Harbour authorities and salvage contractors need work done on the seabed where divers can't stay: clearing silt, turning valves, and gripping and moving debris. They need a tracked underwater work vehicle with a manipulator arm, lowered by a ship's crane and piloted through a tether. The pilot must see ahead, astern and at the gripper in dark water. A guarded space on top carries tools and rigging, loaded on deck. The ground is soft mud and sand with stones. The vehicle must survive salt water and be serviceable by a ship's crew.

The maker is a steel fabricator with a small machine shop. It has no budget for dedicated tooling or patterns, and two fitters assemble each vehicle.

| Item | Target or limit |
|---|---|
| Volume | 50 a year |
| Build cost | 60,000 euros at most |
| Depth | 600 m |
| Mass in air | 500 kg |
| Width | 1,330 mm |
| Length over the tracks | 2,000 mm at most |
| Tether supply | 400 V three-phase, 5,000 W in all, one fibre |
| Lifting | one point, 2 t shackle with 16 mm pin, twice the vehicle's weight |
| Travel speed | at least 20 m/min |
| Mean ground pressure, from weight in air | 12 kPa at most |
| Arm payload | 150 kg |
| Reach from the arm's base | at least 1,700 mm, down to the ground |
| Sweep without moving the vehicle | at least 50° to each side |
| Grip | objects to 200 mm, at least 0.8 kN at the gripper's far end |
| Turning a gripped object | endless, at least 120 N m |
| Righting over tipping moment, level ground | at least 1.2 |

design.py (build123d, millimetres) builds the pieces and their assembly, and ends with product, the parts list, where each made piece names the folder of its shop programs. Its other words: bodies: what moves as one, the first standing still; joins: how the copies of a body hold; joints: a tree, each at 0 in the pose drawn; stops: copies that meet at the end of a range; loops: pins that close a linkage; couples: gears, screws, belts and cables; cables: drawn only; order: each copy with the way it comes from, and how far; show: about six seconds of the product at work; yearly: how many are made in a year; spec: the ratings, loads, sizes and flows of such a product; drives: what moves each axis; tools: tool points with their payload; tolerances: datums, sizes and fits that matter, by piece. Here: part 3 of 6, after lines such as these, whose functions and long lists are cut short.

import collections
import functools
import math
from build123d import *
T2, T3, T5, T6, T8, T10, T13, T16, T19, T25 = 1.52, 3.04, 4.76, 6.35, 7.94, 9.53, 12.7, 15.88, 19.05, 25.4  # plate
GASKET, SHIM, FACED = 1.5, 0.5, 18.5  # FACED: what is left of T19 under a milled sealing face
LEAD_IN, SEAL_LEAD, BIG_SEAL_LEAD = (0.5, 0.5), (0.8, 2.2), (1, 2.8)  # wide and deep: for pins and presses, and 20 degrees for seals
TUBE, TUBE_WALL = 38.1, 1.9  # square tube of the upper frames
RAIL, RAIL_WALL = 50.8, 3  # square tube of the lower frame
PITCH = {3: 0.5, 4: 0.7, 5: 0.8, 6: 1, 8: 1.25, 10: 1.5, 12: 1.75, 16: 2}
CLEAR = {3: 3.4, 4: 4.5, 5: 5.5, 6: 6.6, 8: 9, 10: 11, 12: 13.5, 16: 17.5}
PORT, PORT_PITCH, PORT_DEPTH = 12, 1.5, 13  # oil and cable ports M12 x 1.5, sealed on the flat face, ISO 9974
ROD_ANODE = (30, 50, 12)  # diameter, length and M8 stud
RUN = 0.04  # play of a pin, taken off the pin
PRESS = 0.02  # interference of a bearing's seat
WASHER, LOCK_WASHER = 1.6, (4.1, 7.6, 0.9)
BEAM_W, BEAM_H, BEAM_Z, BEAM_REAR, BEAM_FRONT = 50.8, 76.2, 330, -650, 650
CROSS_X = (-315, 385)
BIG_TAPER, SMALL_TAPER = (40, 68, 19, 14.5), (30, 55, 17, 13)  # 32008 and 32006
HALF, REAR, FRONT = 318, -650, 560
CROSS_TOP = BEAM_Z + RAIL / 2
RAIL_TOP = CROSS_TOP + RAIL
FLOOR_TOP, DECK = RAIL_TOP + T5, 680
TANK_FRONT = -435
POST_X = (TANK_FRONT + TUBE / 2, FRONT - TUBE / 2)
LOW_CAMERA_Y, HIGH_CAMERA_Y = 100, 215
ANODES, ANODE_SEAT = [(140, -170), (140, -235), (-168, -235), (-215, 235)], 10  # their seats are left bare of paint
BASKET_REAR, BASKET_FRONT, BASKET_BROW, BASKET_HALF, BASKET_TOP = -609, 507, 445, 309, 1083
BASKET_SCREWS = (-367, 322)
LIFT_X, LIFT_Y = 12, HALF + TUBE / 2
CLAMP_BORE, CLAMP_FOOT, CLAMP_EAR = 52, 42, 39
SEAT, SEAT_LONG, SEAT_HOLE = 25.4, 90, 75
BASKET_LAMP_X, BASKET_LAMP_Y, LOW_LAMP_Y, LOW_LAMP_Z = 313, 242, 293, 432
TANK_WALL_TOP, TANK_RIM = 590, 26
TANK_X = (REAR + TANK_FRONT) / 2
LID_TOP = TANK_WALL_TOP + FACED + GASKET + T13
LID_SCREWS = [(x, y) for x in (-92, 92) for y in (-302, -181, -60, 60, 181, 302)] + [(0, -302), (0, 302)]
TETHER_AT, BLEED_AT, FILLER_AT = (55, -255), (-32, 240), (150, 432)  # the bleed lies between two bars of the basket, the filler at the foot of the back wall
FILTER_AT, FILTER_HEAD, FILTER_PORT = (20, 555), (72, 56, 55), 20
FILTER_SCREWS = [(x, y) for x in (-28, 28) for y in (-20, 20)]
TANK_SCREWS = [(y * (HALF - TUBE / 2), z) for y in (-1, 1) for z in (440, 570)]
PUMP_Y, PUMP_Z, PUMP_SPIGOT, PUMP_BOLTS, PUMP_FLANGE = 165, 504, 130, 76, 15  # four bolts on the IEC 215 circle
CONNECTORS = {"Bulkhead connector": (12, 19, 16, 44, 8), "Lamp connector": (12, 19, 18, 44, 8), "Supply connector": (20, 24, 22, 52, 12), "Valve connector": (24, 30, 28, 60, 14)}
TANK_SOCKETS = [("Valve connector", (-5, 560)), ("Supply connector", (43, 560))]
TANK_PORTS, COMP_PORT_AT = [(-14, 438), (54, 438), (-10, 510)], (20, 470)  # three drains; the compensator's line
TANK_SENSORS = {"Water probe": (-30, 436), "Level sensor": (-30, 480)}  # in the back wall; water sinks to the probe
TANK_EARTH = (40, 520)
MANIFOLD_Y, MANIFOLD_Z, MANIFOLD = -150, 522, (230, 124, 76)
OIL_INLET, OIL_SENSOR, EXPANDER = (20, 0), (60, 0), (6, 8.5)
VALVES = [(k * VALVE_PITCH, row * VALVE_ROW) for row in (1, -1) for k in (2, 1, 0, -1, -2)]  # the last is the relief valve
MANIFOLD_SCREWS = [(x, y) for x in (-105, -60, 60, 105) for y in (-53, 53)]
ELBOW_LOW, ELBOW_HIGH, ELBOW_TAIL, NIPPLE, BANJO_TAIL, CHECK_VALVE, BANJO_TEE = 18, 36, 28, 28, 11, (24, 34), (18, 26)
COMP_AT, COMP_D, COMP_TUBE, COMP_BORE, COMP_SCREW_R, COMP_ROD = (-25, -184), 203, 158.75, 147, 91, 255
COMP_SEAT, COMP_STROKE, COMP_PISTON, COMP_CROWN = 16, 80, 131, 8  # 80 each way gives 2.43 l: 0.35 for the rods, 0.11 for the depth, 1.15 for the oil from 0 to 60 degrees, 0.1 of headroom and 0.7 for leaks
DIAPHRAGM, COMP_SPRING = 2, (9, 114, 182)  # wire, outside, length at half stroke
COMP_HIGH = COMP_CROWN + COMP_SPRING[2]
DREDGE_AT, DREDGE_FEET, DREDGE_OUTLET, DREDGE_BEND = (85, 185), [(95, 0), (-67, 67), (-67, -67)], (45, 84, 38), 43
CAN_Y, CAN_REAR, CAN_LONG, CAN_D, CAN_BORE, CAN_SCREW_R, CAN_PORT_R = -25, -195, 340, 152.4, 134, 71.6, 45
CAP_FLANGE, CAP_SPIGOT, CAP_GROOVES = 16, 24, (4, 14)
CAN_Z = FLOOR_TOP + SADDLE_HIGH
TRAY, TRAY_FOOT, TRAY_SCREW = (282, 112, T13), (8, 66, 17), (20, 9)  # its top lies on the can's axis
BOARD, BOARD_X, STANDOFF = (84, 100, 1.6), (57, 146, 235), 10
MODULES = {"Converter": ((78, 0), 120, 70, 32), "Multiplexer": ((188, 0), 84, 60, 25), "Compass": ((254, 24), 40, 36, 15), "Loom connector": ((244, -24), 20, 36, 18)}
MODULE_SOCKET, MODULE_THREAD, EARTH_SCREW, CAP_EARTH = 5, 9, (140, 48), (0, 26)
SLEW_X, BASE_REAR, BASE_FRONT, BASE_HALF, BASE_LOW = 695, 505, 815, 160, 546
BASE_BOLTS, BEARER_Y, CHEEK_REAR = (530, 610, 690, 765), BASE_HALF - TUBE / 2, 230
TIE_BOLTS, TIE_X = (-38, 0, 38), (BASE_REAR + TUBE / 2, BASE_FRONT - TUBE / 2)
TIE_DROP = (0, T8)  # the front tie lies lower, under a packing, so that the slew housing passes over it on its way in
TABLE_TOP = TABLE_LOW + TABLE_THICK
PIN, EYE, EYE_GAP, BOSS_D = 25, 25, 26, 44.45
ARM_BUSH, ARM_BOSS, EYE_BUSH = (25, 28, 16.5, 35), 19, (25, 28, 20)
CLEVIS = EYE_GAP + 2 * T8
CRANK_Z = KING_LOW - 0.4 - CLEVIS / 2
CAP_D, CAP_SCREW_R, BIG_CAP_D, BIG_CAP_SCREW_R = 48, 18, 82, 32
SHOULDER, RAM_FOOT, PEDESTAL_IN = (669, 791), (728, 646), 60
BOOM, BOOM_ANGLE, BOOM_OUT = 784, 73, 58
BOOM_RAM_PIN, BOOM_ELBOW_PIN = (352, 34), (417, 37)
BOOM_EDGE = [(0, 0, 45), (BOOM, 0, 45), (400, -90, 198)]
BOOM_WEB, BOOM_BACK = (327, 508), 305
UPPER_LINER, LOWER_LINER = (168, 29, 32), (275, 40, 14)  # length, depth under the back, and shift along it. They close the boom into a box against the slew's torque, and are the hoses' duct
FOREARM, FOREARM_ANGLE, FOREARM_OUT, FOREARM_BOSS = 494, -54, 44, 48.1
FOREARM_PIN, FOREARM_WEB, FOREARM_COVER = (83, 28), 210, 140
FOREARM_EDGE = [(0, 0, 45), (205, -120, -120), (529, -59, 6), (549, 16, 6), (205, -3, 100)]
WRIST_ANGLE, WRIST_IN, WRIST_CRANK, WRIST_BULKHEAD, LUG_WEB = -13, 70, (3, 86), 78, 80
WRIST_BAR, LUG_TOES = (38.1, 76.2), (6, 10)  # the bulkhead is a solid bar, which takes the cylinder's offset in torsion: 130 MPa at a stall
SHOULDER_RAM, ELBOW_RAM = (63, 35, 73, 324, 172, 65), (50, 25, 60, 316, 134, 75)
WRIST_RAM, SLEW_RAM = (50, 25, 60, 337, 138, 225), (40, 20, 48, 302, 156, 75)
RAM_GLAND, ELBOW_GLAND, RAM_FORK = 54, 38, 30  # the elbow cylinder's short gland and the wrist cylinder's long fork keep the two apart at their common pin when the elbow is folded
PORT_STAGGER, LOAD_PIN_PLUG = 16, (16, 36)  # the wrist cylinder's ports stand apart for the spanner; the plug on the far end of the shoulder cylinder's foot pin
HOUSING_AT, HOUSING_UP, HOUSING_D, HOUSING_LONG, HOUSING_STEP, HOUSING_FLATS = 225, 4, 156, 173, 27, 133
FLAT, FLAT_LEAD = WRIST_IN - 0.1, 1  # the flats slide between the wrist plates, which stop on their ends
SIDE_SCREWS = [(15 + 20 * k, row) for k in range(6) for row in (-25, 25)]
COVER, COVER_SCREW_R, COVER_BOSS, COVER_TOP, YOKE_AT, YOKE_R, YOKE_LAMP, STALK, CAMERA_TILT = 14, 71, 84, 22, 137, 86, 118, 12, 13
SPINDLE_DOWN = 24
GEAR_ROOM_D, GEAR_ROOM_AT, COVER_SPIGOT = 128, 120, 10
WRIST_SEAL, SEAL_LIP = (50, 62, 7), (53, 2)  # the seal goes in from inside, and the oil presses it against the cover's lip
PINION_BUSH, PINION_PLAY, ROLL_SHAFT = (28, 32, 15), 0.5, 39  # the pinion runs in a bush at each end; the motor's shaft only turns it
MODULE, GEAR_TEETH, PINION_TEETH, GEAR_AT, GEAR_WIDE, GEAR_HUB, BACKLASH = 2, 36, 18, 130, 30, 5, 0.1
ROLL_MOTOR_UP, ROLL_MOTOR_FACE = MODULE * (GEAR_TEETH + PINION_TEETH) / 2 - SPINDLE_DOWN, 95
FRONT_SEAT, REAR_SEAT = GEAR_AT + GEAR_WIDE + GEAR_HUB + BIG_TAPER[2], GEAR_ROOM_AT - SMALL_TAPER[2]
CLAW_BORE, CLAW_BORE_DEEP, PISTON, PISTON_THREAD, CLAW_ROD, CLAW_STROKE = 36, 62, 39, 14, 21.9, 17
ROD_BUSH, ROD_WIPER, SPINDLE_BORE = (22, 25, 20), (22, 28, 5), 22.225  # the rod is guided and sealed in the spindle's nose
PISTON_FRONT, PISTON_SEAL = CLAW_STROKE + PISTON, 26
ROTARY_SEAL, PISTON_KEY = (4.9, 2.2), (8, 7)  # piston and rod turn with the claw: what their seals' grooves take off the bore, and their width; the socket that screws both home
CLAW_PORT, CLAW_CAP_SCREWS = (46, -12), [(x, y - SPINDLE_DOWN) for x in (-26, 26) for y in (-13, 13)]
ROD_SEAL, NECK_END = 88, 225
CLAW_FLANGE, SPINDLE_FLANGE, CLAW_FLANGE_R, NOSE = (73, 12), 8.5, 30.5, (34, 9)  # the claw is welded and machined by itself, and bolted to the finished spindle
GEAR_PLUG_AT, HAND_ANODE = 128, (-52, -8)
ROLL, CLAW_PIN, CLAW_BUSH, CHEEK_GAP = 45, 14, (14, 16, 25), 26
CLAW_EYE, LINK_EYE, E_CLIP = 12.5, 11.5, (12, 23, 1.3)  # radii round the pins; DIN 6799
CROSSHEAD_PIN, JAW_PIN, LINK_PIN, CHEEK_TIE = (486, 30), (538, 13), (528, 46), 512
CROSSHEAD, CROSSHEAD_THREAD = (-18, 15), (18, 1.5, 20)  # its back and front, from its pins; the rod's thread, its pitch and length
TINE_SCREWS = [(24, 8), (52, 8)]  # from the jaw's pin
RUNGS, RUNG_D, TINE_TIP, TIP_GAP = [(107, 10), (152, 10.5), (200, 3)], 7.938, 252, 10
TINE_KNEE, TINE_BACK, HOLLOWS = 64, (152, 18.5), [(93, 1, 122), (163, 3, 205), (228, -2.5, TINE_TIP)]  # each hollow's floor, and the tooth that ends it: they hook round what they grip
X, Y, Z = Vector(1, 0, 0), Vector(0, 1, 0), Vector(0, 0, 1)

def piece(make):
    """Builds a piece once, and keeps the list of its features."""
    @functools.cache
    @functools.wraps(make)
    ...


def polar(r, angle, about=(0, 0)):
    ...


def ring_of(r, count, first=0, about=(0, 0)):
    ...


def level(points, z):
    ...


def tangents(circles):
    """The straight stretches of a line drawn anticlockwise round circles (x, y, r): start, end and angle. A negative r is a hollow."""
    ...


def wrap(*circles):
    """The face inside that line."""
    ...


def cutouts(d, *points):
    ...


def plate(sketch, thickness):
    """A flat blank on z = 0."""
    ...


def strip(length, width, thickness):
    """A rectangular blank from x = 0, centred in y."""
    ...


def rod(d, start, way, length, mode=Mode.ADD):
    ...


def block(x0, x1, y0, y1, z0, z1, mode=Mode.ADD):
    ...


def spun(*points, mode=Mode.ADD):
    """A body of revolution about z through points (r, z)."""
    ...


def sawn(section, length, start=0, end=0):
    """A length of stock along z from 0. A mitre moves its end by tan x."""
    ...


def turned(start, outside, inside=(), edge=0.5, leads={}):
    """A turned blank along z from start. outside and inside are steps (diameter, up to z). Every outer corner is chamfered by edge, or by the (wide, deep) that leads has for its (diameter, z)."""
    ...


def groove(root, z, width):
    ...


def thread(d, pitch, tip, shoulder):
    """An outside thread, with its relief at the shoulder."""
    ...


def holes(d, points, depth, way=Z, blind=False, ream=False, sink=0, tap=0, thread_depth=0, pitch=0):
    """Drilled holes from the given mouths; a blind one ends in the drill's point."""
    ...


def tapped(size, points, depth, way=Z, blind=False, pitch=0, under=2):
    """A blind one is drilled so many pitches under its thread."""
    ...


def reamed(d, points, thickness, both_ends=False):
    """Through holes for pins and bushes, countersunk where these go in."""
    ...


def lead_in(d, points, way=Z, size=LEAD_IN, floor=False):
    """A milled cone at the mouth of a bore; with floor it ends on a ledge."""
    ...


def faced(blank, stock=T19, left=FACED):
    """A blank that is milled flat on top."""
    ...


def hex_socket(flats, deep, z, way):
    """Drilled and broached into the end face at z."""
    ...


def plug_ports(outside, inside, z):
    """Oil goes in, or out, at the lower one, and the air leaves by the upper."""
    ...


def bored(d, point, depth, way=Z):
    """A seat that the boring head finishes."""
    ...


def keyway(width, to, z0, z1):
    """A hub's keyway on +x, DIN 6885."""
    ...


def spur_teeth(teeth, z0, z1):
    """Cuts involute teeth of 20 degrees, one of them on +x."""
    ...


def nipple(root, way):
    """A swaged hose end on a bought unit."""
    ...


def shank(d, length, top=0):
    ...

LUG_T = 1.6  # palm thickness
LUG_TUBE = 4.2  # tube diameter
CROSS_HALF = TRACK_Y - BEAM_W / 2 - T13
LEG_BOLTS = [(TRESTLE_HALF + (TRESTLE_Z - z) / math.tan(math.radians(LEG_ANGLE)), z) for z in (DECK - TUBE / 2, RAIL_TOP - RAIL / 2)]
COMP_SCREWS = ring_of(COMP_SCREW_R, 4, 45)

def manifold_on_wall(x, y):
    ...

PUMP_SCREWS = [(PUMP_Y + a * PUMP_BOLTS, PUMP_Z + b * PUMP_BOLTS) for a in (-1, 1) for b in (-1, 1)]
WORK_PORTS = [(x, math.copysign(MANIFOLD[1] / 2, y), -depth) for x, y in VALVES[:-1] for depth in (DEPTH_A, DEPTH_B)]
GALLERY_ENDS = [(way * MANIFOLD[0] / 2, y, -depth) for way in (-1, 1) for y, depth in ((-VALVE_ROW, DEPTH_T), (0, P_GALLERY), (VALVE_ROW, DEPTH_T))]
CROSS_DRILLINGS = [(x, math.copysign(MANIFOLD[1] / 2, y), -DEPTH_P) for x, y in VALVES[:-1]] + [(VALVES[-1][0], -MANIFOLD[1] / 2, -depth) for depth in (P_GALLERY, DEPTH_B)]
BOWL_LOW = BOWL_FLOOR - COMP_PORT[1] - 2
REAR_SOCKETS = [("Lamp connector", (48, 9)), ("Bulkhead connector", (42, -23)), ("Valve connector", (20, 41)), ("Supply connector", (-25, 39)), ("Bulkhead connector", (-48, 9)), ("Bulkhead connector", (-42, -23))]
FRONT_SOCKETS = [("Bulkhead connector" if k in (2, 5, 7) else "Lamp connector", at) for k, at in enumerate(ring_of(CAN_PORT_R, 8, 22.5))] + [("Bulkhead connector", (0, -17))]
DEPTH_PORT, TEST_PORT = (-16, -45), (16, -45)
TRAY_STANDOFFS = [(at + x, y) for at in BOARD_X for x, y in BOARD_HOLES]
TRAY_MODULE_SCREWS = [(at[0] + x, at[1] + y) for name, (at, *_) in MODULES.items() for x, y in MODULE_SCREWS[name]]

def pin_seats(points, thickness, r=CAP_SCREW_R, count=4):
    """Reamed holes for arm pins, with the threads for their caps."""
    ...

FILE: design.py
@piece
def make_pedestal_plate():
    with BuildPart() as part:
        with BuildSketch() as blank:
            add(wrap((630, TABLE_TOP, 0), (766, TABLE_TOP, 0), (*RAM_FOOT, 36), (748, 716, -28), (*SHOULDER, 44)))
        plate(blank, T13)
        pin_seats([SHOULDER, RAM_FOOT], T13)
    return part.part


def spacer_boss(d, length):
    sawn({"type": "round", "d": d}, length)
    reamed(PIN, [(0, 0)], length)


@piece
def make_ram_lug():
    with BuildPart() as part:
        with BuildSketch() as blank:
            add(wrap((RAM_FOOT[0] - 50, TABLE_TOP, 0), (RAM_FOOT[0] + 32, TABLE_TOP, 0), (*RAM_FOOT, 25)))
        plate(blank, T13)
        reamed(PIN, [RAM_FOOT], T13)
    return part.part


@piece
def make_boom_boss():
    with BuildPart() as part:
        spacer_boss(BOSS_D, BOOM_OUT - T8 - EYE_GAP / 2)
    return part.part


@piece
def make_wrist_boss():
    with BuildPart() as part:
        spacer_boss(57.15, WRIST_IN - BOOM_OUT + T8)
    return part.part


@piece
def make_bush_boss():
    with BuildPart() as part:
        turned(0, [(BOSS_D, ARM_BOSS)], [(ARM_BUSH[1] - 0.6, ARM_BOSS)], edge=0.8)
        bored(ARM_BUSH[1], (0, 0, ARM_BOSS), ARM_BOSS, -Z)
    return part.part


@piece
def make_boom_plate():
    with BuildPart() as part:
        with BuildSketch() as blank:
            add(wrap(*BOOM_EDGE))
            cutouts(BOSS_D + 0.2, (0, 0))
        plate(blank, T8)
        pin_seats([BOOM_RAM_PIN, BOOM_ELBOW_PIN, (BOOM, 0)], T8)
    return part.part


@piece
def make_boom_web():
    with BuildPart() as part:
        strip(BOOM_WEB[1] - BOOM_WEB[0], 2 * (BOOM_OUT - T8), T5)
    return part.part


BACK_LINES = tangents(BOOM_EDGE)[1:]
BACK_BEND = (BACK_LINES[1][2] - BACK_LINES[0][2]) % 360


@piece
def make_boom_back():
    """Its outside lies on z = 0."""
    r = BOOM_EDGE[2][2]
    with BuildPart() as part:
        with BuildLine(Plane.XZ) as path:
            Line((0, T5 / 2), (BOOM_BACK, T5 / 2))
            CenterArc((BOOM_BACK, r), r - T5 / 2, -90, BACK_BEND)
            knee = polar(r - T5 / 2, BACK_BEND - 90, (BOOM_BACK, r))
            Line(knee, polar(BOOM_BACK, BACK_BEND, knee))
        with BuildSketch(Plane.YZ):
            Rectangle(2 * (BOOM_OUT - T8), T5, align=(Align.CENTER, Align.MIN))
        sweep(path=path.line)
    return part.part


@piece
def make_upper_liner():
    with BuildPart() as part:
        strip(UPPER_LINER[0], 2 * (BOOM_OUT - T8), T3)
    return part.part


@piece
def make_lower_liner():
    with BuildPart() as part:
        strip(LOWER_LINER[0], 2 * (BOOM_OUT - T8), T3)
    return part.part


@piece
def make_forearm_plate():
    with BuildPart() as part:
        with BuildSketch() as blank:
            add(wrap(*FOREARM_EDGE))
            cutouts(BOSS_D + 0.2, (0, 0), (FOREARM, 0))
        plate(blank, T8)
        pin_seats([FOREARM_PIN], T8)
    return part.part


@piece
def make_forearm_web():
    with BuildPart() as part:
        strip(FOREARM_WEB, 2 * (FOREARM_OUT - T8), T5)
    return part.part


@piece
def make_forearm_cover():
    with BuildPart() as part:
        strip(FOREARM_COVER, 2 * (FOREARM_OUT - T8), T5)
    return part.part


WRIST_PLATE = (HOUSING_AT + HOUSING_FLATS, HOUSING_UP - 42, HOUSING_UP + 42)  # front, lower and upper edge
BAR_LOW, BAR_TOP, BAR_FRONT = HOUSING_UP - WRIST_BAR[1] / 2, HOUSING_UP + WRIST_BAR[1] / 2, WRIST_BULKHEAD + WRIST_BAR[0]
LUG_BROW = ((BAR_FRONT, BAR_TOP + LUG_TOES[1]), (42, 96))


@piece
def make_wrist_plate():
    front, low, high = WRIST_PLATE
    with BuildPart() as part:
        with BuildSketch() as blank:
            add(wrap((0, 0, 46), (front - 4, low + 4, 4), (front - 4, high - 4, 4)))
        plate(blank, T8)
        pin_seats([(0, 0)], T8, BIG_CAP_SCREW_R, 6)
        holes(CLEAR[6], [(HOUSING_AT + along, HOUSING_UP + up) for along, up in SIDE_SCREWS], T8)
    return part.part


@piece
def make_wrist_bulkhead():
    with BuildPart() as part:
        sawn({"type": "rect", "w": WRIST_BAR[0], "h": WRIST_BAR[1]}, 2 * WRIST_IN)
    return part.part


@piece
def make_wrist_lug():
    """It is welded to the back and the top of the bulkhead."""
    corners = [(WRIST_BULKHEAD - LUG_TOES[0], BAR_LOW), (WRIST_BULKHEAD, BAR_LOW), (WRIST_BULKHEAD, BAR_TOP), (BAR_FRONT, BAR_TOP), *LUG_BROW]
    with BuildPart() as part:
        with BuildSketch() as blank:
            add(wrap(*level(corners, 0), (*WRIST_CRANK, 23), (20, 28, 6)))
            cutouts(4, corners[2])  # clears the bar's edge
        plate(blank, T8)
        reamed(PIN, [WRIST_CRANK], T8)
    return part.part


@piece
def make_lug_web():
    with BuildPart() as part:
        strip(LUG_WEB, EYE_GAP, T5)
    return part.part


def arm_pin(half):
    turned(0.2 - half, [(PIN - RUN, half - 0.2)], edge=1)


@piece
def make_pedestal_pin():
    with BuildPart() as part:
        arm_pin(PEDESTAL_IN + T13)
    return part.part


@piece
def make_boom_pin():
    with BuildPart() as part:
        arm_pin(BOOM_OUT)
    return part.part


@piece
def make_forearm_pin():
    with BuildPart() as part:
        arm_pin(FOREARM_OUT)
    return part.part


@piece
def make_wrist_pin():
    with BuildPart() as part:
        arm_pin(WRIST_IN + T8)
    return part.part


CLIP_AT = -CLEVIS - 0.3


@piece
def make_clevis_pin():
    """Its neck is pressed into the clevis, so that the eye's bush does the turning."""
    with BuildPart() as part:
        turned(CLIP_AT - 5, [(PIN - RUN, 1 - T8), (PIN + PRESS, 0), (31.75, 4)], edge=1)
        groove(23.9, CLIP_AT - 1.3, 1.3)  # circlip DIN 471
    return part.part


def pin_cap(d, r, count):
    with BuildSketch() as blank:
        Circle(d / 2)
    plate(blank, T5)
    holes(CLEAR[4], level(ring_of(r, count, 180 / count), T5), T5, -Z, sink=9)


@piece
def make_pin_cap():
    with BuildPart() as part:
        pin_cap(CAP_D, CAP_SCREW_R, 4)
    return part.part


@piece
def make_wrist_cap():
    with BuildPart() as part:
        pin_cap(BIG_CAP_D, BIG_CAP_SCREW_R, 6)
        holes(12, [(0, 0, T5)], T5, -Z)
    return part.part


@piece
def make_load_pin():
    """Its flange lies on z = 0 and keys it. It reads the cylinder's thrust square to the line from its own axis to the shoulder's, and so the moment about the shoulder in any pose."""
    d, long = LOAD_PIN_PLUG
    with BuildPart() as part:
        pin_cap(CAP_D, CAP_SCREW_R, 4)
        shank(PIN - RUN, 2 * (PEDESTAL_IN + T13) - 0.2)
        spun((0, T5), (d / 2, T5), (d / 2, long - 14), (0.3 * d, long), (0, long))
    return part.part


def ram_ports(ram, way):
    """The tips of a cylinder's two hose ends, and the way they point."""
    tube, valve, stagger = ram[2], ram[5], PORT_STAGGER * (ram == WRIST_RAM)
    return [Vector(valve + 20 + side * stagger, tube / 2 + 12, 10 * side) + way * (NIPPLE + (10 if way == Y else 20)) for side in (-1, 1)], way


def ram_inside(ram):
    """Where the bore begins, and the piston's length."""
    return (44, 26) if ram[0] > 50 else (38, 24)


@piece
def make_barrel(ram, ports, forked=False):
    """The rear pin lies along z at the origin, the rod points to +x."""
    bore, rod_d, tube, closed, stroke, valve = ram
    (floor, piston), neck, shift, gland = ram_inside(ram), 27, RAM_FORK * forked, ELBOW_GLAND if ram == ELBOW_RAM else RAM_GLAND
    front = min(closed - 52, floor + shift + piston + stroke + gland)
    wide = 2 * (FOREARM_OUT - T8) - 1 if forked else EYE
    with BuildPart() as part:
        rod(46, (0, 0, -wide / 2), Z, wide)
        block(0, neck + shift + 12 * forked, -17, 17, -wide / 2, wide / 2)
        rod(tube, (neck + shift, 0, 0), X, front - neck - shift)
        block(valve - (PORT_STAGGER - 10) * forked, valve + 40 + (PORT_STAGGER - 10) * forked, tube / 2 - 8, tube / 2 + 22, -20, 20)
        tips, way = ram_ports(ram, ports)
        for tip in tips:
            if forked:
                rod(PORT, tip - way * NIPPLE, -way, PORT_DEPTH + 1, Mode.SUBTRACT)
            else:
                nipple(tip - way * NIPPLE, way)
        if forked:
            block(-30, neck + shift, -30, 30, -EYE_GAP / 2, EYE_GAP / 2, Mode.SUBTRACT)
        rod(bore, (floor + shift, 0, 0), X, piston + stroke, Mode.SUBTRACT)
        rod(rod_d + 0.1, (floor + shift, 0, 0), X, closed, Mode.SUBTRACT)
        rod(EYE_BUSH[1], (0, 0, -40), Z, 80, Mode.SUBTRACT)
    return part.part


@piece
def make_ram_rod(ram, forked=False):
    """Drawn closed, in its barrel's coordinates."""
    bore, rod_d, _, closed, _, _ = ram
    floor, piston = ram_inside(ram)
    floor += RAM_FORK * forked
    with BuildPart() as part:
        rod(bore - 0.1, (floor, 0, 0), X, piston)
        rod(rod_d, (floor, 0, 0), X, closed - 28 - floor)
        block(closed - 30, closed, -14, 14, 1.5 - EYE / 2, EYE / 2 - 1.5)
        rod(44, (closed, 0, -EYE / 2), Z, EYE)
        rod(EYE_BUSH[1], (closed, 0, -20), Z, 40, Mode.SUBTRACT)
    return part.part


# ================================================================ wrist
SPINDLE_AT, ROLL_MOTOR_AT = (0, -SPINDLE_DOWN), (0, ROLL_MOTOR_UP)
COVER_SCREWS, ROLL_MOTOR_SCREWS = ring_of(COVER_SCREW_R, 12, 15), ring_of(22.5, 3, 90, ROLL_MOTOR_AT)
STEP_LOW, STEP_HIGH, MOTOR_POCKET, MOTOR_SPIGOT = -62, 44, 62, 31.5
CLAW_CAP, CAP_SEAL = (70, 47), (36.9, 42.2, 1.5)  # the groove of an O-ring 38 x 2, ISO 3601
ROLL_PORTS = [(11, 8, -112), (-11, 8, -112), (0, -10, -112)]  # the last is the drain
COVER_DOWEL, DOWEL, PINION_BORE = (0, COVER_SCREW_R), (5, 16), 16.03
BIG_DOWEL, ROLL_DOWELS, ROLL_DOWEL_IN = (6, 20), ring_of(22.5, 3, 30)[:2], 8  # with the screws they take the motor's torque
MOTOR_SEAT, MOTOR_SEAL = 53.2, 58.4  # a steel ring carries the motor, and an O-ring 54 x 2 lies round it in a counterbore
CROSS_HOLE = (FLAT, CLAW_PORT[1], CLAW_BORE_DEEP - 3)

@piece
def make_wrist_housing():
    """Holds the roll motor, the gears and the claw's cylinder."""
    with BuildPart() as part:
        turned(0, [(HOUSING_D, HOUSING_LONG)], [(0, GEAR_ROOM_AT), (GEAR_ROOM_D, HOUSING_LONG)], 1, {(GEAR_ROOM_D, HOUSING_LONG): SEAL_LEAD})
        for way in (-1, 1):
            with BuildSketch(Plane.XZ):
                Polygon(*[(way * x, z) for x, z in ((FLAT - FLAT_LEAD, 0), (80, 0), (80, HOUSING_FLATS), (FLAT, HOUSING_FLATS), (FLAT, FLAT_LEAD))][::way], align=None)
            extrude(amount=50, both=True, mode=Mode.SUBTRACT)
        block(-80, 80, STEP_HIGH, 80, 0, HOUSING_STEP, Mode.SUBTRACT)
        block(-80, 80, -80, STEP_LOW, 0, HOUSING_STEP, Mode.SUBTRACT)
        rod(MOTOR_POCKET, (*ROLL_MOTOR_AT, 0), Z, ROLL_MOTOR_FACE + SHIM, Mode.SUBTRACT)
        rod(46, (*SPINDLE_AT, REAR_SEAT), -Z, 3, Mode.SUBTRACT)
        bored(CLAW_BORE, (*SPINDLE_AT, 0), CLAW_BORE_DEEP)
        bored(MOTOR_SEAL, (*ROLL_MOTOR_AT, ROLL_MOTOR_FACE + SHIM), T2 - SHIM)
        bored(SMALL_TAPER[1] - PRESS, (*SPINDLE_AT, GEAR_ROOM_AT), SMALL_TAPER[2] + SHIM, -Z)
        bored(MOTOR_SPIGOT, (*ROLL_MOTOR_AT, GEAR_ROOM_AT), GEAR_ROOM_AT - ROLL_MOTOR_FACE + 1, -Z)
        bored(PINION_BUSH[1], (*ROLL_MOTOR_AT, GEAR_ROOM_AT), PINION_BUSH[2], -Z)
        holes(ROD_BUSH[0], [(*SPINDLE_AT, CLAW_BORE_DEEP)], REAR_SEAT - 3 - CLAW_BORE_DEEP, ream=True)
        lead_in(CLAW_BORE, [(*SPINDLE_AT, 0)], Z, SEAL_LEAD)
        lead_in(ROD_BUSH[0], [(*SPINDLE_AT, CLAW_BORE_DEEP)], Z, SEAL_LEAD)
        lead_in(SMALL_TAPER[1] - PRESS, [(*SPINDLE_AT, GEAR_ROOM_AT)], -Z)
        lead_in(PINION_BUSH[1], [(*ROLL_MOTOR_AT, GEAR_ROOM_AT)], -Z)
        holes(CLEAR[6], level(ROLL_MOTOR_SCREWS, GEAR_ROOM_AT), GEAR_ROOM_AT - ROLL_MOTOR_FACE, -Z)
        holes(BIG_DOWEL[0], [(x, y + ROLL_MOTOR_UP, GEAR_ROOM_AT) for x, y in ROLL_DOWELS], GEAR_ROOM_AT - ROLL_MOTOR_FACE - T2, -Z, ream=True)
        tapped(6, level(COVER_SCREWS, HOUSING_LONG), 14, -Z, blind=True)
        tapped(8, CLAW_CAP_SCREWS, 20, blind=True)
        tapped(8, [HAND_ANODE], ROD_ANODE[2] + 2, blind=True)
        plug_ports(HOUSING_D, GEAR_ROOM_D, GEAR_PLUG_AT)
        tapped(PORT, [CLAW_PORT], PORT_DEPTH, Z, True, PORT_PITCH)
        holes(6, [CLAW_PORT], CLAW_BORE_DEEP - 2, blind=True)
        holes(EXPANDER[0], [CROSS_HOLE], EXPANDER[1] + 0.5, -X, blind=True)
        holes(5, [CROSS_HOLE], FLAT - 9, -X)
        holes(DOWEL[0], [(*COVER_DOWEL, HOUSING_LONG)], DOWEL[1] / 2 + 0.5, -Z, blind=True, ream=True)
        for way in (-1, 1):
            tapped(6, [(way * FLAT, up, along) for along, up in SIDE_SCREWS], 14, -way * X, blind=True)
    return part.part


@piece
def make_wrist_cover():
    """Seats on z = 0."""
    seat, inside = FRONT_SEAT - HOUSING_LONG, -COVER_SPIGOT
    with BuildPart() as part:
        turned(inside, [(GEAR_ROOM_D - 0.05, 0), (HOUSING_D, COVER_TOP)])
        groove(GEAR_ROOM_D - 3.2, -6.5, 2.65)
        with BuildSketch(Plane.XY.offset(COVER)):
            Circle(HOUSING_D)
            cutouts(COVER_BOSS, SPINDLE_AT)
        extrude(amount=COVER_TOP - COVER, mode=Mode.SUBTRACT)
        rod(SEAL_LIP[0], (*SPINDLE_AT, seat), Z, COVER_TOP - seat, Mode.SUBTRACT)
        for d, at, start, end in ((BIG_TAPER[1] - PRESS, SPINDLE_AT, inside, seat), (WRIST_SEAL[1], SPINDLE_AT, seat, COVER_TOP - SEAL_LIP[1]), (PINION_BUSH[1], ROLL_MOTOR_AT, inside, inside + PINION_BUSH[2] + 1)):
            bored(d, (*at, start), end - start)
            lead_in(d, [(*at, start)])
        holes(CLEAR[6], level(COVER_SCREWS, COVER), COVER, -Z)
        holes(DOWEL[0] + 0.03, [COVER_DOWEL], DOWEL[1] / 2 + 1.5, blind=True, ream=True)
    return part.part


@piece
def make_claw_cylinder_cap():
    """The land inside its O-ring's groove is the piston's stop."""
    inner, outer, deep = CAP_SEAL
    with BuildPart() as part:
        with BuildSketch() as blank:
            with Locations(SPINDLE_AT):
                RectangleRounded(*CLAW_CAP, 8)
        faced(blank)
        with BuildSketch(Plane((*SPINDLE_AT, FACED))):
            Circle(outer / 2)
            Circle(inner / 2, mode=Mode.SUBTRACT)
        extrude(amount=-deep, mode=Mode.SUBTRACT)
        holes(CLEAR[8], level(CLAW_CAP_SCREWS, FACED), FACED, -Z)
        tapped(PORT, [(*SPINDLE_AT, FACED)], FACED, -Z, pitch=PORT_PITCH)
    return part.part


@piece
def make_expander_plug():
    """As set: its ball has spread the sleeve into the wall of the hole."""
    with BuildPart() as part:
        shank(EXPANDER[0] + 0.09, EXPANDER[1])
    return part.part


@piece
def make_roll_motor_seat():
    with BuildPart() as part:
        with BuildSketch() as blank:
            Circle(MOTOR_SEAT / 2)
            cutouts(MOTOR_SPIGOT + 0.3, (0, 0))
            cutouts(6.2, *ring_of(22.5, 3, 90), *ROLL_DOWELS)
        plate(blank, T2)
    return part.part


@piece
def make_roll_motor():
    """Face on z = 0, pilot 31.5, three M6 and two dowel holes on 45. It has no shaft seal: its leak oil fills the gear room."""
    with BuildPart() as part:
        spun((0, 5), (MOTOR_SPIGOT / 2 - 0.02, 5), (MOTOR_SPIGOT / 2 - 0.02, 0), (30, 0), (30, -108), (27, -112), (0, -112))
        for port in ROLL_PORTS:
            nipple(port, -Z)
        for x, y in ring_of(22.5, 3, 90):
            rod(6, (x, y, 0), -Z, 13, Mode.SUBTRACT)
        for x, y in ROLL_DOWELS:
            rod(BIG_DOWEL[0] + 0.1, (x, y, 0), -Z, ROLL_DOWEL_IN + 1, Mode.SUBTRACT)  # the pilot centres it; the dowels only stop it turning
        rod(16.1, (0, 0, 5), -Z, 32, Mode.SUBTRACT)
        rod(28.1, (0, 0, -16), -Z, 40, Mode.SUBTRACT)
    return part.part


@piece
def make_roll_motor_shaft():
    with BuildPart() as part:
        rod(16, (0, 0, -20), Z, ROLL_SHAFT + 20)
        rod(28, (0, 0, -16.1), -Z, 39.8)
        block(5, 10, -2.49, 2.49, ROLL_SHAFT - 24, ROLL_SHAFT - 4)
    return part.part


PINION_JOURNALS = [(GEAR_ROOM_AT - PINION_BUSH[2] + 1, GEAR_ROOM_AT + PINION_PLAY), (HOUSING_LONG - COVER_SPIGOT - PINION_PLAY, HOUSING_LONG - COVER_SPIGOT + PINION_BUSH[2])]


@piece
def make_pinion():
    """Drawn in its place along the housing."""
    ((start, rear), (front, end)), journal, shoulder = PINION_JOURNALS, PINION_BUSH[0] - RUN, 30.5
    with BuildPart() as part:
        turned(start, [(journal, rear), (shoulder, GEAR_AT), (MODULE * (PINION_TEETH + 2), GEAR_AT + GEAR_WIDE), (shoulder, front), (journal, end)], [(PINION_BORE, end)])
        keyway(5, 10.3, start, end)
        spur_teeth(PINION_TEETH, GEAR_AT, GEAR_AT + GEAR_WIDE)
    return part.part


@piece
def make_wrist_gear():
    long = GEAR_WIDE + GEAR_HUB
    with BuildPart() as part:
        turned(0, [(MODULE * (GEAR_TEETH + 2), GEAR_WIDE), (53, long)], [(BIG_TAPER[0] + 0.02, long)])
        keyway(12, 23.3, 0, long)
        spur_teeth(GEAR_TEETH, 0, GEAR_WIDE)
    return part.part


KEY_AT = GEAR_AT + 17
FLANGE_FACE = NECK_END - CLAW_FLANGE[1]
NOSE_END, FLANGE_BACK = FLANGE_FACE + NOSE[1], FLANGE_FACE - SPINDLE_FLANGE
WIPER_AT = NOSE_END - ROD_WIPER[2]


def flange_holes(first):
    """Two dowels, in the jaws' plane, and ten screws."""
    points = ring_of(CLAW_FLANGE_R, 12, first)
    return points[::6], points[1:6] + points[7:]


@piece
def make_spindle():
    dowels, screws = flange_holes(90 + ROLL)
    with BuildPart() as part:
        turned(REAR_SEAT - 1, [(SMALL_TAPER[0] + PRESS, GEAR_ROOM_AT), (35, GEAR_AT + 1), (BIG_TAPER[0], FRONT_SEAT), (WRIST_SEAL[0], FLANGE_BACK), (CLAW_FLANGE[0], FLANGE_FACE), (NOSE[0] - RUN, NOSE_END)],
               [(SPINDLE_BORE, WIPER_AT - ROD_BUSH[2]), (ROD_BUSH[1], WIPER_AT), (ROD_WIPER[1], NOSE_END)], leads={(WRIST_SEAL[0], FRONT_SEAT): BIG_SEAL_LEAD})
        holes(BIG_DOWEL[0] + 0.03, level(dowels, FLANGE_FACE), SPINDLE_FLANGE, -Z, ream=True)
        holes(CLEAR[6], level(screws, FLANGE_FACE), SPINDLE_FLANGE, -Z)
        thread(35, 1.5, GEAR_ROOM_AT, GEAR_AT + 1)
        with BuildSketch(Plane((BIG_TAPER[0] / 2 - 5, 0, KEY_AT), x_dir=Z, z_dir=X)):
            SlotOverall(28, 12)  # keyway, DIN 6885
        extrude(amount=6, mode=Mode.SUBTRACT)
    return part.part


@piece
def make_claw_piston():
    with BuildPart() as part:
        turned(0, [(CLAW_BORE - 0.08, PISTON)])
        groove(CLAW_BORE - ROTARY_SEAL[0], PISTON_SEAL, ROTARY_SEAL[1])
        tapped(12, [(0, 0, PISTON)], PISTON_THREAD + 3, -Z, blind=True)
        hex_socket(*PISTON_KEY, 0, Z)
    return part.part


ROD_END = CROSSHEAD_PIN[0] + CROSSHEAD[0] - HOUSING_AT


@piece
def make_claw_rod():
    (d, pitch, long), back, tip = CROSSHEAD_THREAD, PISTON_FRONT, PISTON_FRONT - PISTON_THREAD
    with BuildPart() as part:
        turned(tip, [(12, back), (CLAW_ROD, ROD_END), (d, ROD_END + long)], edge=1, leads={(CLAW_ROD, ROD_END): (0.5, 1.5)})
        thread(12, PITCH[12], tip, back)
        thread(d, pitch, ROD_END + long, ROD_END)
        groove(ROD_BUSH[0] - ROTARY_SEAL[0], ROD_SEAL, ROTARY_SEAL[1])
    return part.part


@piece
def make_yoke():
    with BuildPart() as part:
        with BuildSketch() as blank:
            Circle(YOKE_R)
            add(wrap((-YOKE_LAMP, 0, 28), (YOKE_LAMP, 0, 28)))
            Rectangle(40, YOKE_R, align=(Align.CENTER, Align.MIN))
            cutouts(HOUSING_D + 0.3, (0, 0))
            cutouts(40.3, (-YOKE_LAMP, 0), (YOKE_LAMP, 0))
        plate(blank, T13)
        for way in (-1, 1):
            tapped(6, [(way * (YOKE_LAMP + 28), 0, T13 / 2)], 8.2, -way * X)
            tapped(6, [(*polar(YOKE_R, -90 + 45 * way), T13 / 2)], 8, Vector(polar(-1, -90 + 45 * way)))
    return part.part


@piece
def make_camera_stalk():
    with BuildPart() as part:
        sawn({"type": "rect", "w": T13, "h": 25.4}, STALK, CAMERA_TILT)
    return part.part


# ================================================================ claw
LINK = math.dist(CROSSHEAD_PIN, LINK_PIN)
HORN = (LINK_PIN[0] - JAW_PIN[0], LINK_PIN[1] - JAW_PIN[1])
HORN_SHUT = Vector(*JAW_PIN) + Vector(*HORN).rotate(Axis.Z, -math.degrees(TIP_GAP / 2 / TINE_TIP))
CLAW_SHUT = round(HORN_SHUT.X - math.sqrt(LINK ** 2 - (HORN_SHUT.Y - CROSSHEAD_PIN[1]) ** 2) - CROSSHEAD_PIN[0], 3)  # where the tips meet
CLAW_WIDE, TINE_GAP = CHEEK_GAP + 2 * T10, T25


@piece
def make_claw_flange():
    """The cheeks are welded to its face z = 0; all else is machined after that. Its lip keeps the rod's wiper in."""
    (d, thick), (dowels, screws) = CLAW_FLANGE, flange_holes(0)
    with BuildPart() as part:
        with BuildSketch() as blank:
            Circle(d / 2)
            cutouts(CLAW_ROD + 2.1, (0, 0))
        faced(blank, T13, thick)
        bored(NOSE[0], (0, 0, thick), NOSE[1] + 0.2, -Z)
        lead_in(NOSE[0], [(0, 0, thick)], -Z)
        holes(BIG_DOWEL[0], level(dowels, thick), thick, -Z, ream=True)
        tapped(6, level(screws, thick), thick, -Z)
    return part.part


@piece
def make_claw_cheek():
    root, (s, m) = HOUSING_AT + NECK_END, JAW_PIN
    with BuildPart() as part:
        with BuildSketch() as blank:
            Polygon((root, -17), (s, -17), (s, 17), (root, 17), align=None)
            add(wrap((s, -m, CLAW_EYE), (s, m, CLAW_EYE)))
            with Locations((root + 32, 0)):
                SlotOverall(40, 10, mode=Mode.SUBTRACT)
        plate(blank, T10)
        reamed(CLAW_PIN, [(s, -m), (s, m)], T10)
    return part.part


@piece
def make_cheek_tie():
    with BuildPart() as part:
        sawn({"type": "rect", "w": 15.875, "h": 15.875}, CHEEK_GAP)
    return part.part


@piece
def make_crosshead():
    m, (back, front), (d, pitch, long) = CROSSHEAD_PIN[1], CROSSHEAD, CROSSHEAD_THREAD
    with BuildPart() as part:
        with BuildSketch() as blank:
            add(wrap((0, -m, CLAW_EYE), (front, -13, 0), (front, 13, 0), (0, m, CLAW_EYE), (back, 13, 0), (back, -13, 0)))
        plate(blank, T25)
        reamed(CLAW_BUSH[1], [(0, -m), (0, m)], T25)
        tapped(d, [(back, 0, T25 / 2)], long + 1.5 * pitch, X, True, pitch, 1.5)
    return part.part


@piece
def make_claw_link():
    with BuildPart() as part:
        with BuildSketch() as blank:
            add(wrap((0, 0, LINK_EYE), (LINK, 0, LINK_EYE)))
        plate(blank, T10)
        reamed(CLAW_PIN, [(0, 0), (LINK, 0)], T10)
    return part.part


@piece
def make_jaw():
    with BuildPart() as part:
        with BuildSketch() as blank:
            add(wrap((0, 0, CLAW_EYE), (*TINE_SCREWS[1], 11), (26, 39, -20), (*HORN, CLAW_EYE)))
        plate(blank, T25)
        reamed(CLAW_BUSH[1], [(0, 0), HORN], T25)
        holes(8.2, TINE_SCREWS, T25)
    return part.part


@piece
def make_finger_tine():
    (s, m), teeth = TINE_SCREWS[0], TIP_GAP / 2 - JAW_PIN[1]
    with BuildPart() as part:
        with BuildSketch() as blank:
            with BuildLine():
                ThreePointArc((s, m + 11), (s - 11, m), (s, m - 11))
                edge = Polyline((s, m - 11), (TINE_SCREWS[1][0], m - 11), (TINE_KNEE, teeth))
                for x, y, tooth in HOLLOWS:
                    edge = ThreePointArc(edge @ 1, (x, y), (tooth, teeth))
                edge = Line(edge @ 1, (TINE_TIP, teeth + 6.5))
                ThreePointArc(edge @ 1, TINE_BACK, (TINE_KNEE, m + 11))
                Line((TINE_KNEE, m + 11), (s, m + 11))
            make_face()
        plate(blank, T13)
        holes(8.2, TINE_SCREWS, T13)
    return part.part


@piece
def make_finger_rung():
    with BuildPart() as part:
        sawn({"type": "round", "d": RUNG_D}, TINE_GAP)
    return part.part


E_CLIP_AT, E_CLIP_GROOVE = -CLAW_WIDE - 0.2, E_CLIP[2] + 0.05


@piece
def make_claw_pin():
    with BuildPart() as part:
        turned(E_CLIP_AT - 4, [(CLAW_PIN - RUN, 0), (19.05, 2.5)])
        groove(E_CLIP[0], E_CLIP_AT - E_CLIP_GROOVE, E_CLIP_GROOVE)
    return part.part


# ================================================================ putting it together
PLACES, BODIES = collections.defaultdict(list), collections.defaultdict(list)
JOINS, JOINTS, STOPS, LOOPS, COUPLES, DRIVES, SOCKETS = [], [], [], [], [], [], []
LOCKED = ", thread lock"


def frame(origin, z=Z, x=None):
    return Plane(origin=origin, z_dir=z, x_dir=x).location


def frames(points, z=Z, x=None):
    return [frame(point, z, x) for point in points]


def both(x, y, z):
    """Two places back to back, each facing outward."""
    return [frame((x, y, way * z), way * Z, X) for way in (1, -1)]


def pair(x, y, inner, thickness, angle=0):
    """Two like plates, one on each side."""
    return [Pos(x, y, z) * Rot(0, 0, angle) for z in (inner, -inner - thickness)]


def listed(vector):
    return [round(value, 4) for value in vector]


def join(kind, copies, others):
    JOINS.extend([a, b, kind] for a in copies for b in others)


class Bench:
    """A sub-assembly: the frame it is laid out in, the body it moves with, and its steps in order."""

    def __init__(self, name, at=Location(), body="chassis"):
        self.name, self.at, self.body, self.steps = name, at, body, []

    def point(self, *point):
        return listed((self.at * Pos(*point)).position)

    def way(self, way):
        return listed((self.at * Pos(way)).position - self.at.position)

    def place(self, name, at, body=None):
        PLACES[name].append(self.at * at)
        BODIES[body or self.body].append(f"{name}-{len(PLACES[name])}")
        return BODIES[body or self.body][-1]

    def step(self, copies, way=None, travel=80, then=None):
        """They come from way; then names the further moves of their way out."""
        if not self.steps:
            self.steps.append({"put": copies})
        elif then is not None:
            self.steps.append({"put": copies, "path": [self.way(move) for move in [way * travel, *(then if isinstance(then, list) else [then])]]})
        else:
            self.steps.append({"put": copies, "from": self.way(way), "travel": travel})

    def put(self, name, places, way=None, travel=80, then=None, body=None, **joins):
        """Copies of one piece. Without a way, each comes along its own z."""
        places = places if isinstance(places, list) else [places]
        copies, lots = [self.place(name, at, body) for at in places], collections.defaultdict(list)
        for copy, at in zip(copies, places):
            lots[tuple(listed(way if way is not None else Plane(at).z_dir))].append(copy)
        for along, lot in lots.items():
            self.step(lot, Vector(along), travel, then)
        for kind, others in joins.items():
            join(kind, copies, others)
        return copies

    def take(self, bench, way=None, travel=150, then=None):
        self.steps.append({"group": bench.name, "steps": bench.steps})
        if len(self.steps) == 1:
            self.steps.append({"put": ["@" + bench.name]})
        else:
            self.step(["@" + bench.name], way, travel, then)

    def screws(self, kind, d, length, places, then=None, body=None, lock=LOCKED):
        """Those that go into tapped holes have a locking patch."""
        return self.put(f"{kind} M{d}x{length}{lock}", places, travel=length + 1, then=then, body=body)

    def bolts(self, kind, d, length, places, grip, body=None, then=None, nuts_then=None):
        """Through bolts with their lock nuts."""
        self.screws(kind, d, length, places, then, body, "")
        self.put(f"Lock nut M{d}", [at * frame((0, 0, -grip), -Z) for at in places], None, length - grip + 3, nuts_then, body)

    def hinge(self, name, on, moves, at, axis, **more):
        JOINTS.append({"name": name, "type": "hinge", "on": on, "moves": moves, "at": self.point(*at), "axis": self.way(axis), **more})

    def telescope(self, name, names, foot, head, on, to, axis=Z, closed=None, stroke=None, **more):
        """A cylinder or strut between two pins: the places of its two parts, and its joints."""
        foot, head = Vector(*foot), Vector(*head)
        way, out = (head - foot).normalized(), (head - foot).length - closed
        self.hinge(f"{name} swivel", on, f"{name} barrel", foot, axis)
        JOINTS.append({"name": f"{name} stroke", "type": "slide", "on": f"{name} barrel", "moves": f"{name} rod", "at": self.point(*head), "axis": self.way(way),
                       "range": [round(-out, 1), round(stroke - out, 1)], **more})
        LOOPS.append({"between": [f"{name} rod", to], "at": self.point(*head), "axis": self.way(axis)})
        return [self.place(names[0], frame(foot, axis, way), f"{name} barrel"), self.place(names[1], frame(foot + way * out, axis, way), f"{name} rod")]


def drive(joint, by, rated, peak, speed, brake=True):
    """A cylinder's brake is its load-holding valve; a track motor has a spring-applied one."""
    DRIVES.append({"joint": joint, "by": by, "rated": rated, "peak": peak, "speed": speed, "brake": brake})


def imaging(bench, unit, at, way, travel=150):
    """A lamp or camera with its window."""
    depth = {"Flood lamp": 64, "Wrist lamp": 50, "Camera": 57}[unit]
    bench.step([bench.place(unit, at), bench.place(f"{unit} window", at * Pos(0, 0, depth))], way, travel)


def clamped(bench, unit, seat, up, aim, through):
    """A lamp or camera in its clamp, screwed on through a tube. Gives the frame of its axis."""
    own = Bench(f"{unit.lower()} {len(PLACES[unit]) + 1}", bench.at * frame(Vector(seat) + up * CLAMP_FOOT, aim, up.cross(aim)), bench.body)
    clamp = own.put("Clamp", Pos(0, 0, -T13 / 2))
    imaging(own, unit, Location(), Z)
    join("clamp", clamp, own.steps[-1]["put"][:1])
    own.screws("Cap screw", 5, 20, frame((11, CLAMP_EAR + 1, 0), X))
    bench.take(own, up, 30, aim * 300)
    bench.screws("Button screw", 8, {SEAT: 40, TUBE: 50, RAIL: 65}[through], frame(Vector(seat) - up * through, -up))
    return own.at


def sleeves(bench, tube, size, wide, mouths, out=Z):
    """Welded through a tube and dressed flush, so that a bolt can't crush it."""
    bench.put(f"Sleeve M{size}x{wide:.0f}", [frame(Vector(mouth) - out * wide, out) for mouth in mouths], travel=wide + 2, weld=[tube])


def on_washers(bench, d, length, places, grip):
    """Through bolts with a washer under the head."""
    bench.put(f"Washer M{d}", places, travel=10)
    bench.bolts("Cap screw", d, length, [at * Pos(0, 0, WASHER) for at in places], grip + WASHER)


def earthed(bench, at, length=8, then=None):
    """A lug with a screw of its own. Gives the frame of its barrel."""
    bench.put("Earth lug", at, travel=10)
    bench.put("Lock washer", at * Pos(0, 0, LUG_T), travel=10)
    bench.screws("Cap screw", 4, length, at * Pos(0, 0, LUG_T + LOCK_WASHER[2]), then, lock="")
    return bench.at * at * frame((0, 0, LUG_TUBE / 2), X)


def connectors(bench, sockets, face):
    """Screwed into a face, each at its point."""
    for name, at in sockets:
        bench.put(name, face * Pos(*at), travel=15)
        SOCKETS.append((PLACES[name][-1], CONNECTORS[name][3]))


vehicle = Bench("vehicle")
SIDES = (-1, 1)

# ---------------------------------------------------------------- chassis
crosses = vehicle.put("Cross tube", [frame((x, -CROSS_HALF, BEAM_Z), Y, -Z) for x in CROSS_X])
for cross, x in zip(crosses, CROSS_X):
    vehicle.put("Cross flange", [frame((x, side * CROSS_HALF, BEAM_Z), side * Y, X) for side in SIDES], weld=[cross])
rails = vehicle.put("Lower rail", [frame((REAR, side * (HALF - RAIL / 2), RAIL_TOP - RAIL / 2), X, Y) for side in SIDES], Z, weld=crosses)
ends = vehicle.put("Lower cross", [frame((x, RAIL - HALF, RAIL_TOP - RAIL / 2), Y, Z) for x in (REAR + RAIL / 2, FRONT - RAIL / 2)], Z, weld=rails)
sleeves(vehicle, ends[0], 8, RAIL, [(REAR + RAIL / 2, side * LOW_CAMERA_Y, RAIL_TOP) for side in SIDES])
sleeves(vehicle, ends[1], 8, RAIL, [(FRONT - RAIL / 2, -LOW_CAMERA_Y, RAIL_TOP)])
joist = vehicle.put("Floor beam", frame((CHEEK_REAR, RAIL - HALF, RAIL_TOP - RAIL / 2), Y, Z), Z, weld=rails)
floor = vehicle.put("Floor", Pos(0, 0, RAIL_TOP), weld=rails + ends + joist)
uppers = []
for side, rail in zip(SIDES, rails):
    y = side * (HALF - TUBE / 2)
    posts = vehicle.put("Post", [Pos(x, y, RAIL_TOP) for x in POST_X], weld=[rail])
    uppers += vehicle.put("Upper rail", frame((TANK_FRONT, y, DECK - TUBE / 2), X, Y), Z, weld=posts)
    seat, = vehicle.put("Low lamp seat", frame((FRONT, side * LOW_LAMP_Y, LOW_LAMP_Z + CLAMP_FOOT + SEAT / 2), X, Z), weld=posts[1:])
    for tube, wide, (x, z) in zip((uppers[-1], rail), (TUBE, RAIL), LEG_BOLTS):
        sleeves(vehicle, tube, 12, wide, [(LIFT_X + end * x, side * HALF, z) for end in SIDES], side * Y)
    sleeves(vehicle, uppers[-1], 6, TUBE, [(x, side * BASKET_HALF, DECK) for x in BASKET_SCREWS])
    sleeves(vehicle, posts[0], 8, TUBE, [(TANK_FRONT + TUBE, y, z) for _, z in TANK_SCREWS[:2]], X)
    sleeves(vehicle, seat, 8, SEAT, [(FRONT + SEAT_HOLE, side * LOW_LAMP_Y, LOW_LAMP_Z + CLAMP_FOOT + SEAT)])
cheeks = vehicle.put("Arm cheek", [frame((0, y, 0), -Y, X) for y in (-BASE_HALF, BASE_HALF + T6)], Z, 300, weld=floor + ends[1:])
for z in (CRANK_Z - CLEVIS / 2, CRANK_Z + EYE_GAP / 2):
    anchor = vehicle.put("Anchor plate", Pos(0, 0, z), weld=cheeks)
bearers = [vehicle.put("Bearer", frame((BASE_REAR, side * BEARER_Y, BASE_LOW - TUBE / 2), X, Z), Z, weld=[cheek])[0] for side, cheek in zip(SIDES, cheeks)]
for side, bearer in zip(SIDES, bearers):
    sleeves(vehicle, bearer, 12, TUBE, [(x, side * BEARER_Y, BASE_LOW) for x in BASE_BOLTS])
for x, drop in zip(TIE_X, TIE_DROP):
    tie, = vehicle.put("Bearer tie", frame((x, TUBE / 2 - BEARER_Y, BASE_LOW - TUBE / 2 - drop), Y, Z), Z, weld=bearers)
    sleeves(vehicle, tie, 8, TUBE, [(x, y, BASE_LOW - drop) for y in TIE_BOLTS])
ties = vehicle.put("Upper cross", [frame((x, TUBE - HALF, DECK - TUBE / 2), Y, Z) for x in POST_X], Z, weld=uppers)
for side, size in zip(SIDES, (6, 8)):
    sleeves(vehicle, ties[1], size, TUBE, [(POST_X[1], side * HIGH_CAMERA_Y, DECK)])

vehicle.put("Anode", frames(level(ANODES, RAIL_TOP), -Z, X))
vehicle.bolts("Cap screw", 8, 30, frames(level(ANODES, RAIL_TOP - ANODE_SEAT), -Z), ANODE_SEAT + T5)
vehicle.put("Rear edge trim", Pos(0, 0, RAIL_TOP), -Z, 10)
vehicle.put("Front edge trim", Pos(0, 0, RAIL_TOP), -Z, 10)
REAR_CAMERA = clamped(vehicle, "Camera", (REAR + RAIL / 2, LOW_CAMERA_Y, CROSS_TOP), -Z, -X, RAIL)
REAR_LAMP = clamped(vehicle, "Flood lamp", (REAR + RAIL / 2, -LOW_CAMERA_Y, CROSS_TOP), -Z, -X, RAIL)
LOW_CAMERA = clamped(vehicle, "Camera", (FRONT - RAIL / 2, -LOW_CAMERA_Y, CROSS_TOP), -Z, X, RAIL)
HIGH_CAMERA = clamped(vehicle, "Camera", (POST_X[1], HIGH_CAMERA_Y, DECK - TUBE), -Z, X, TUBE)
LOW_LAMPS = [clamped(vehicle, "Flood lamp", (FRONT + SEAT_HOLE, side * LOW_LAMP_Y, LOW_LAMP_Z + CLAMP_FOOT), -Z, X, SEAT) for side in SIDES]

# ---------------------------------------------------------------- power pack
tank = Bench("tank")
TANK_FACE, TANK_REAR = frame((TANK_FRONT, 0, 0), X, Y), frame((REAR, 0, 0), -X, -Y)
bulkhead = tank.put("Tank bulkhead", TANK_FACE * Pos(0, 0, -FACED))
bottom = tank.put("Tank bottom", Pos(REAR + FACED, 0, FLOOR_TOP), -Z, weld=bulkhead)
back = tank.put("Tank back", TANK_REAR * Pos(0, 0, -FACED), weld=bottom)
walls = tank.put("Tank side", [frame((REAR + FACED, side * (HALF - T6), (FLOOR_TOP + T6 + TANK_WALL_TOP) / 2), side * Y, X) for side in SIDES], weld=bulkhead + bottom + back)
tank.put("Tank rim", Pos(TANK_X, 0, TANK_WALL_TOP), weld=bulkhead + back + walls)
FILTER = TANK_REAR * Pos(-FILTER_AT[0], FILTER_AT[1])
FILTER_ELBOWS = [FILTER * frame((side * FILTER_PORT, 0, -FACED), -Z, side * X) for side in SIDES]  # in, out
for name, (y, z) in TANK_SENSORS.items():
    tank.put(name, frame((REAR + FACED, y, z), X), travel=30, then=200 * Z)
tank.put("Low elbow", FILTER_ELBOWS, travel=30, then=200 * Z)
tank.put("Pressure filter", FILTER)
tank.screws("Cap screw", 6, 65, [FILTER * Pos(x, y, FILTER_HEAD[2]) for x, y in FILTER_SCREWS])
tank.put("Fill coupling", TANK_REAR * Pos(-FILLER_AT[0], FILLER_AT[1]), travel=15)

pump = Bench("pump", frame((TANK_FRONT, PUMP_Y, PUMP_Z), X, Y))
pump.put("Pump motor", Location())
pump.put("O-ring 124.4x3.53", Pos(0, 0, -8.15), -Z, 20)
GEAR_PUMP = frame((0, 0, -16), -Z, X)
pump.put("Gear pump", GEAR_PUMP)
pump.screws("Cap screw", 8, 25, [GEAR_PUMP * Pos(0, side * 36, 12) for side in SIDES])
tank.take(pump, X, 220)
tank.screws("Cap screw", 10, 25, frames([(TANK_FRONT + PUMP_FLANGE, y, z) for y, z in PUMP_SCREWS], X))

valves = Bench("valves", frame((TANK_FRONT + GASKET, MANIFOLD_Y, MANIFOLD_Z), -X, -Y))
manifold = valves.put("Manifold", Location())
valves.put("Expander plug", [frame(p, Y * math.copysign(1, p[1])) * Pos(0, 0, -0.3) for p in CROSS_DRILLINGS], travel=15, press=manifold)
valves.put("Port plug", [frame(p, X * math.copysign(1, p[0])) for p in GALLERY_ENDS], travel=15)
valves.put("Hose end", Pos(*OIL_INLET), travel=15)
valves.put("Oil sensor", Pos(*OIL_SENSOR), travel=15)
valves.put("Valve cartridge", frames(VALVES[:-1]), travel=120)
valves.put("Relief valve", frames(VALVES[-1:]), travel=140)
for name, ports in (("Low elbow", WORK_PORTS[::2]), ("High elbow", WORK_PORTS[1::2])):
    valves.put(name, [frame(p, Y * math.copysign(1, p[1]), -Z) for p in ports], travel=30)
valves.put("Manifold gasket", Location(), travel=120)
tank.take(valves, X)
MANIFOLD_SEATS = frames([(TANK_FRONT + GASKET + MANIFOLD[2], *manifold_on_wall(*p)) for p in MANIFOLD_SCREWS], X)
tank.put("Washer M8", MANIFOLD_SEATS, travel=10)
tank.screws("Cap screw", 8, 90, [at * Pos(0, 0, WASHER) for at in MANIFOLD_SEATS])
connectors(tank, TANK_SOCKETS, TANK_FACE)
tank.put("Hose end", [TANK_FACE * Pos(*p) for p in TANK_PORTS], travel=15)
tank.put("Wide hose end", TANK_FACE * Pos(*COMP_PORT_AT), travel=20)
TANK_STUD = earthed(tank, frame((TANK_FRONT - FACED, *TANK_EARTH), -X, Z), then=[-40 * X, 200 * Z])
tank.put("Lid gasket", Pos(TANK_X, 0, TANK_WALL_TOP + FACED))
tank.put("Tank lid", Pos(TANK_X, 0, LID_TOP - T13))
tank.screws("Cap screw", 6, 25, [Pos(TANK_X + x, y, LID_TOP) for x, y in LID_SCREWS])
tank.put("Tether socket", Pos(TANK_X + TETHER_AT[0], TETHER_AT[1], LID_TOP))
tank.put("Tank relief valve", Pos(TANK_X + BLEED_AT[0], BLEED_AT[1], LID_TOP))
vehicle.take(tank, -X, 600)
for y, z in TANK_SCREWS:
    vehicle.put("Washer M8", frame((TANK_FRONT + TUBE, y, z), X), travel=10, then=Y * y)
    vehicle.screws("Cap screw", 8, 50, frame((TANK_FRONT + TUBE + WASHER, y, z), X), Y * y)

bowl = Bench("compensator", Pos(*COMP_AT, FLOOR_TOP))
BOWL_ELBOW, ON_DIAPHRAGM = frame((0, 0, BOWL_LOW), -Z, polar(1, 135)), Pos(0, 0, COMP_SEAT + DIAPHRAGM)
bowl.put("Compensator bowl", Location())
bowl.put("Wide elbow", BOWL_ELBOW)
bowl.put("Diaphragm", Pos(0, 0, COMP_SEAT))
bowl.put("Compensator piston", ON_DIAPHRAGM)  # oil and spring keep it on the diaphragm
vehicle.take(bowl, Z, 125, [Y * 20, Z * 200])
bowl.steps = vehicle.steps
bowl.put("Compensator spring", ON_DIAPHRAGM * Pos(0, 0, COMP_CROWN), travel=300)
bonnet = Bench("bonnet", bowl.at * ON_DIAPHRAGM)
bonnet.put("Compensator lid", Pos(0, 0, COMP_HIGH), weld=bonnet.put("Compensator tube", Location()))
bowl.take(bonnet, Z, 300)

ON_LID = [ON_DIAPHRAGM * Pos(x, y, COMP_HIGH + T13) for x, y in COMP_SCREWS]
bowl.put(f"Tie rod M8x{COMP_ROD}", [at * Pos(0, 0, 14) for at in ON_LID], travel=COMP_ROD)
bowl.put("Washer M8", ON_LID, travel=20)
bowl.put("Lock nut M8", [at * Pos(0, 0, WASHER) for at in ON_LID] + frames(level(COMP_SCREWS, -T5), -Z), travel=20)
DREDGE = Pos(*DREDGE_AT, FLOOR_TOP)
vehicle.put("Dredge pump", DREDGE, Z, 73, [-Y * 150, Z * 300])
vehicle.bolts("Cap screw", 8, 25, [DREDGE * Pos(x, y, 8) for x, y in DREDGE_FEET], 8 + T5)

# ---------------------------------------------------------------- electronics can
CAN = frame((CAN_REAR, CAN_Y, CAN_Z), X, Y)
CAPS = [frame((0, 0, 0), -Z, -X), Pos(0, 0, CAN_LONG)]
can, lids = Bench("can", CAN), [Bench(f"{name} cap", CAN * at) for name, at in zip(("rear", "front"), CAPS)]
for lid, name, sockets in zip(lids, ("Rear can cap", "Can cap"), (REAR_SOCKETS, FRONT_SOCKETS)):
    lid.put(name, Location())
    lid.put("O-ring 128.3x3.53", [Pos(0, 0, -z - 2.4) for z in CAP_GROOVES[:1]], -Z, 30)
    lid.put("O-ring 128.3x3.53", [Pos(0, 0, -z - 2.4) for z in CAP_GROOVES[1:]], -Z, 30)
    connectors(lid, sockets, Pos(0, 0, CAP_FLANGE))
CAP_STUDS = [earthed(lid, frame((*CAP_EARTH, -CAP_SPIGOT), -Z, Y)) for lid in lids]
lids[0].put("Depth sensor", Pos(*DEPTH_PORT, CAP_FLANGE), travel=15)
lids[0].put("Port plug", Pos(*TEST_PORT, CAP_FLANGE), travel=15)
lids[0].put("Rod anode", Pos(0, 0, CAP_FLANGE), travel=15)
tray = Bench("tray", CAN * frame((0, -TRAY[2], CAP_SPIGOT), Y, Z))
tray.put("Tray", Location())
for name, (at, *_) in MODULES.items():
    tray.put(name, Pos(*at), -Z)
tray.screws("Cap screw", 4, 20, frames(level(TRAY_MODULE_SCREWS, TRAY[2])))
TRAY_STUD = earthed(tray, frame(EARTH_SCREW, -Z, -X))
tray.put("Standoff", frames(level(TRAY_STANDOFFS, TRAY[2])), travel=10)
lids[0].take(tray, -Z, 30)
lids[0].screws("Cap screw", 6, 20, [frame((side * TRAY_SCREW[0], TRAY_SCREW[1], -CAP_SPIGOT - TRAY_FOOT[0]), -Z) for side in SIDES], Y * 60)
ON_TRAY = lids[0].at.inverse() * tray.at
lids[0].put("Driver board", [ON_TRAY * Pos(x, 0, TRAY[2] + STANDOFF) for x in BOARD_X])
lids[0].screws("Cap screw", 3, 6, [ON_TRAY * Pos(x, y, TRAY[2] + STANDOFF + BOARD[2]) for x, y in TRAY_STANDOFFS])
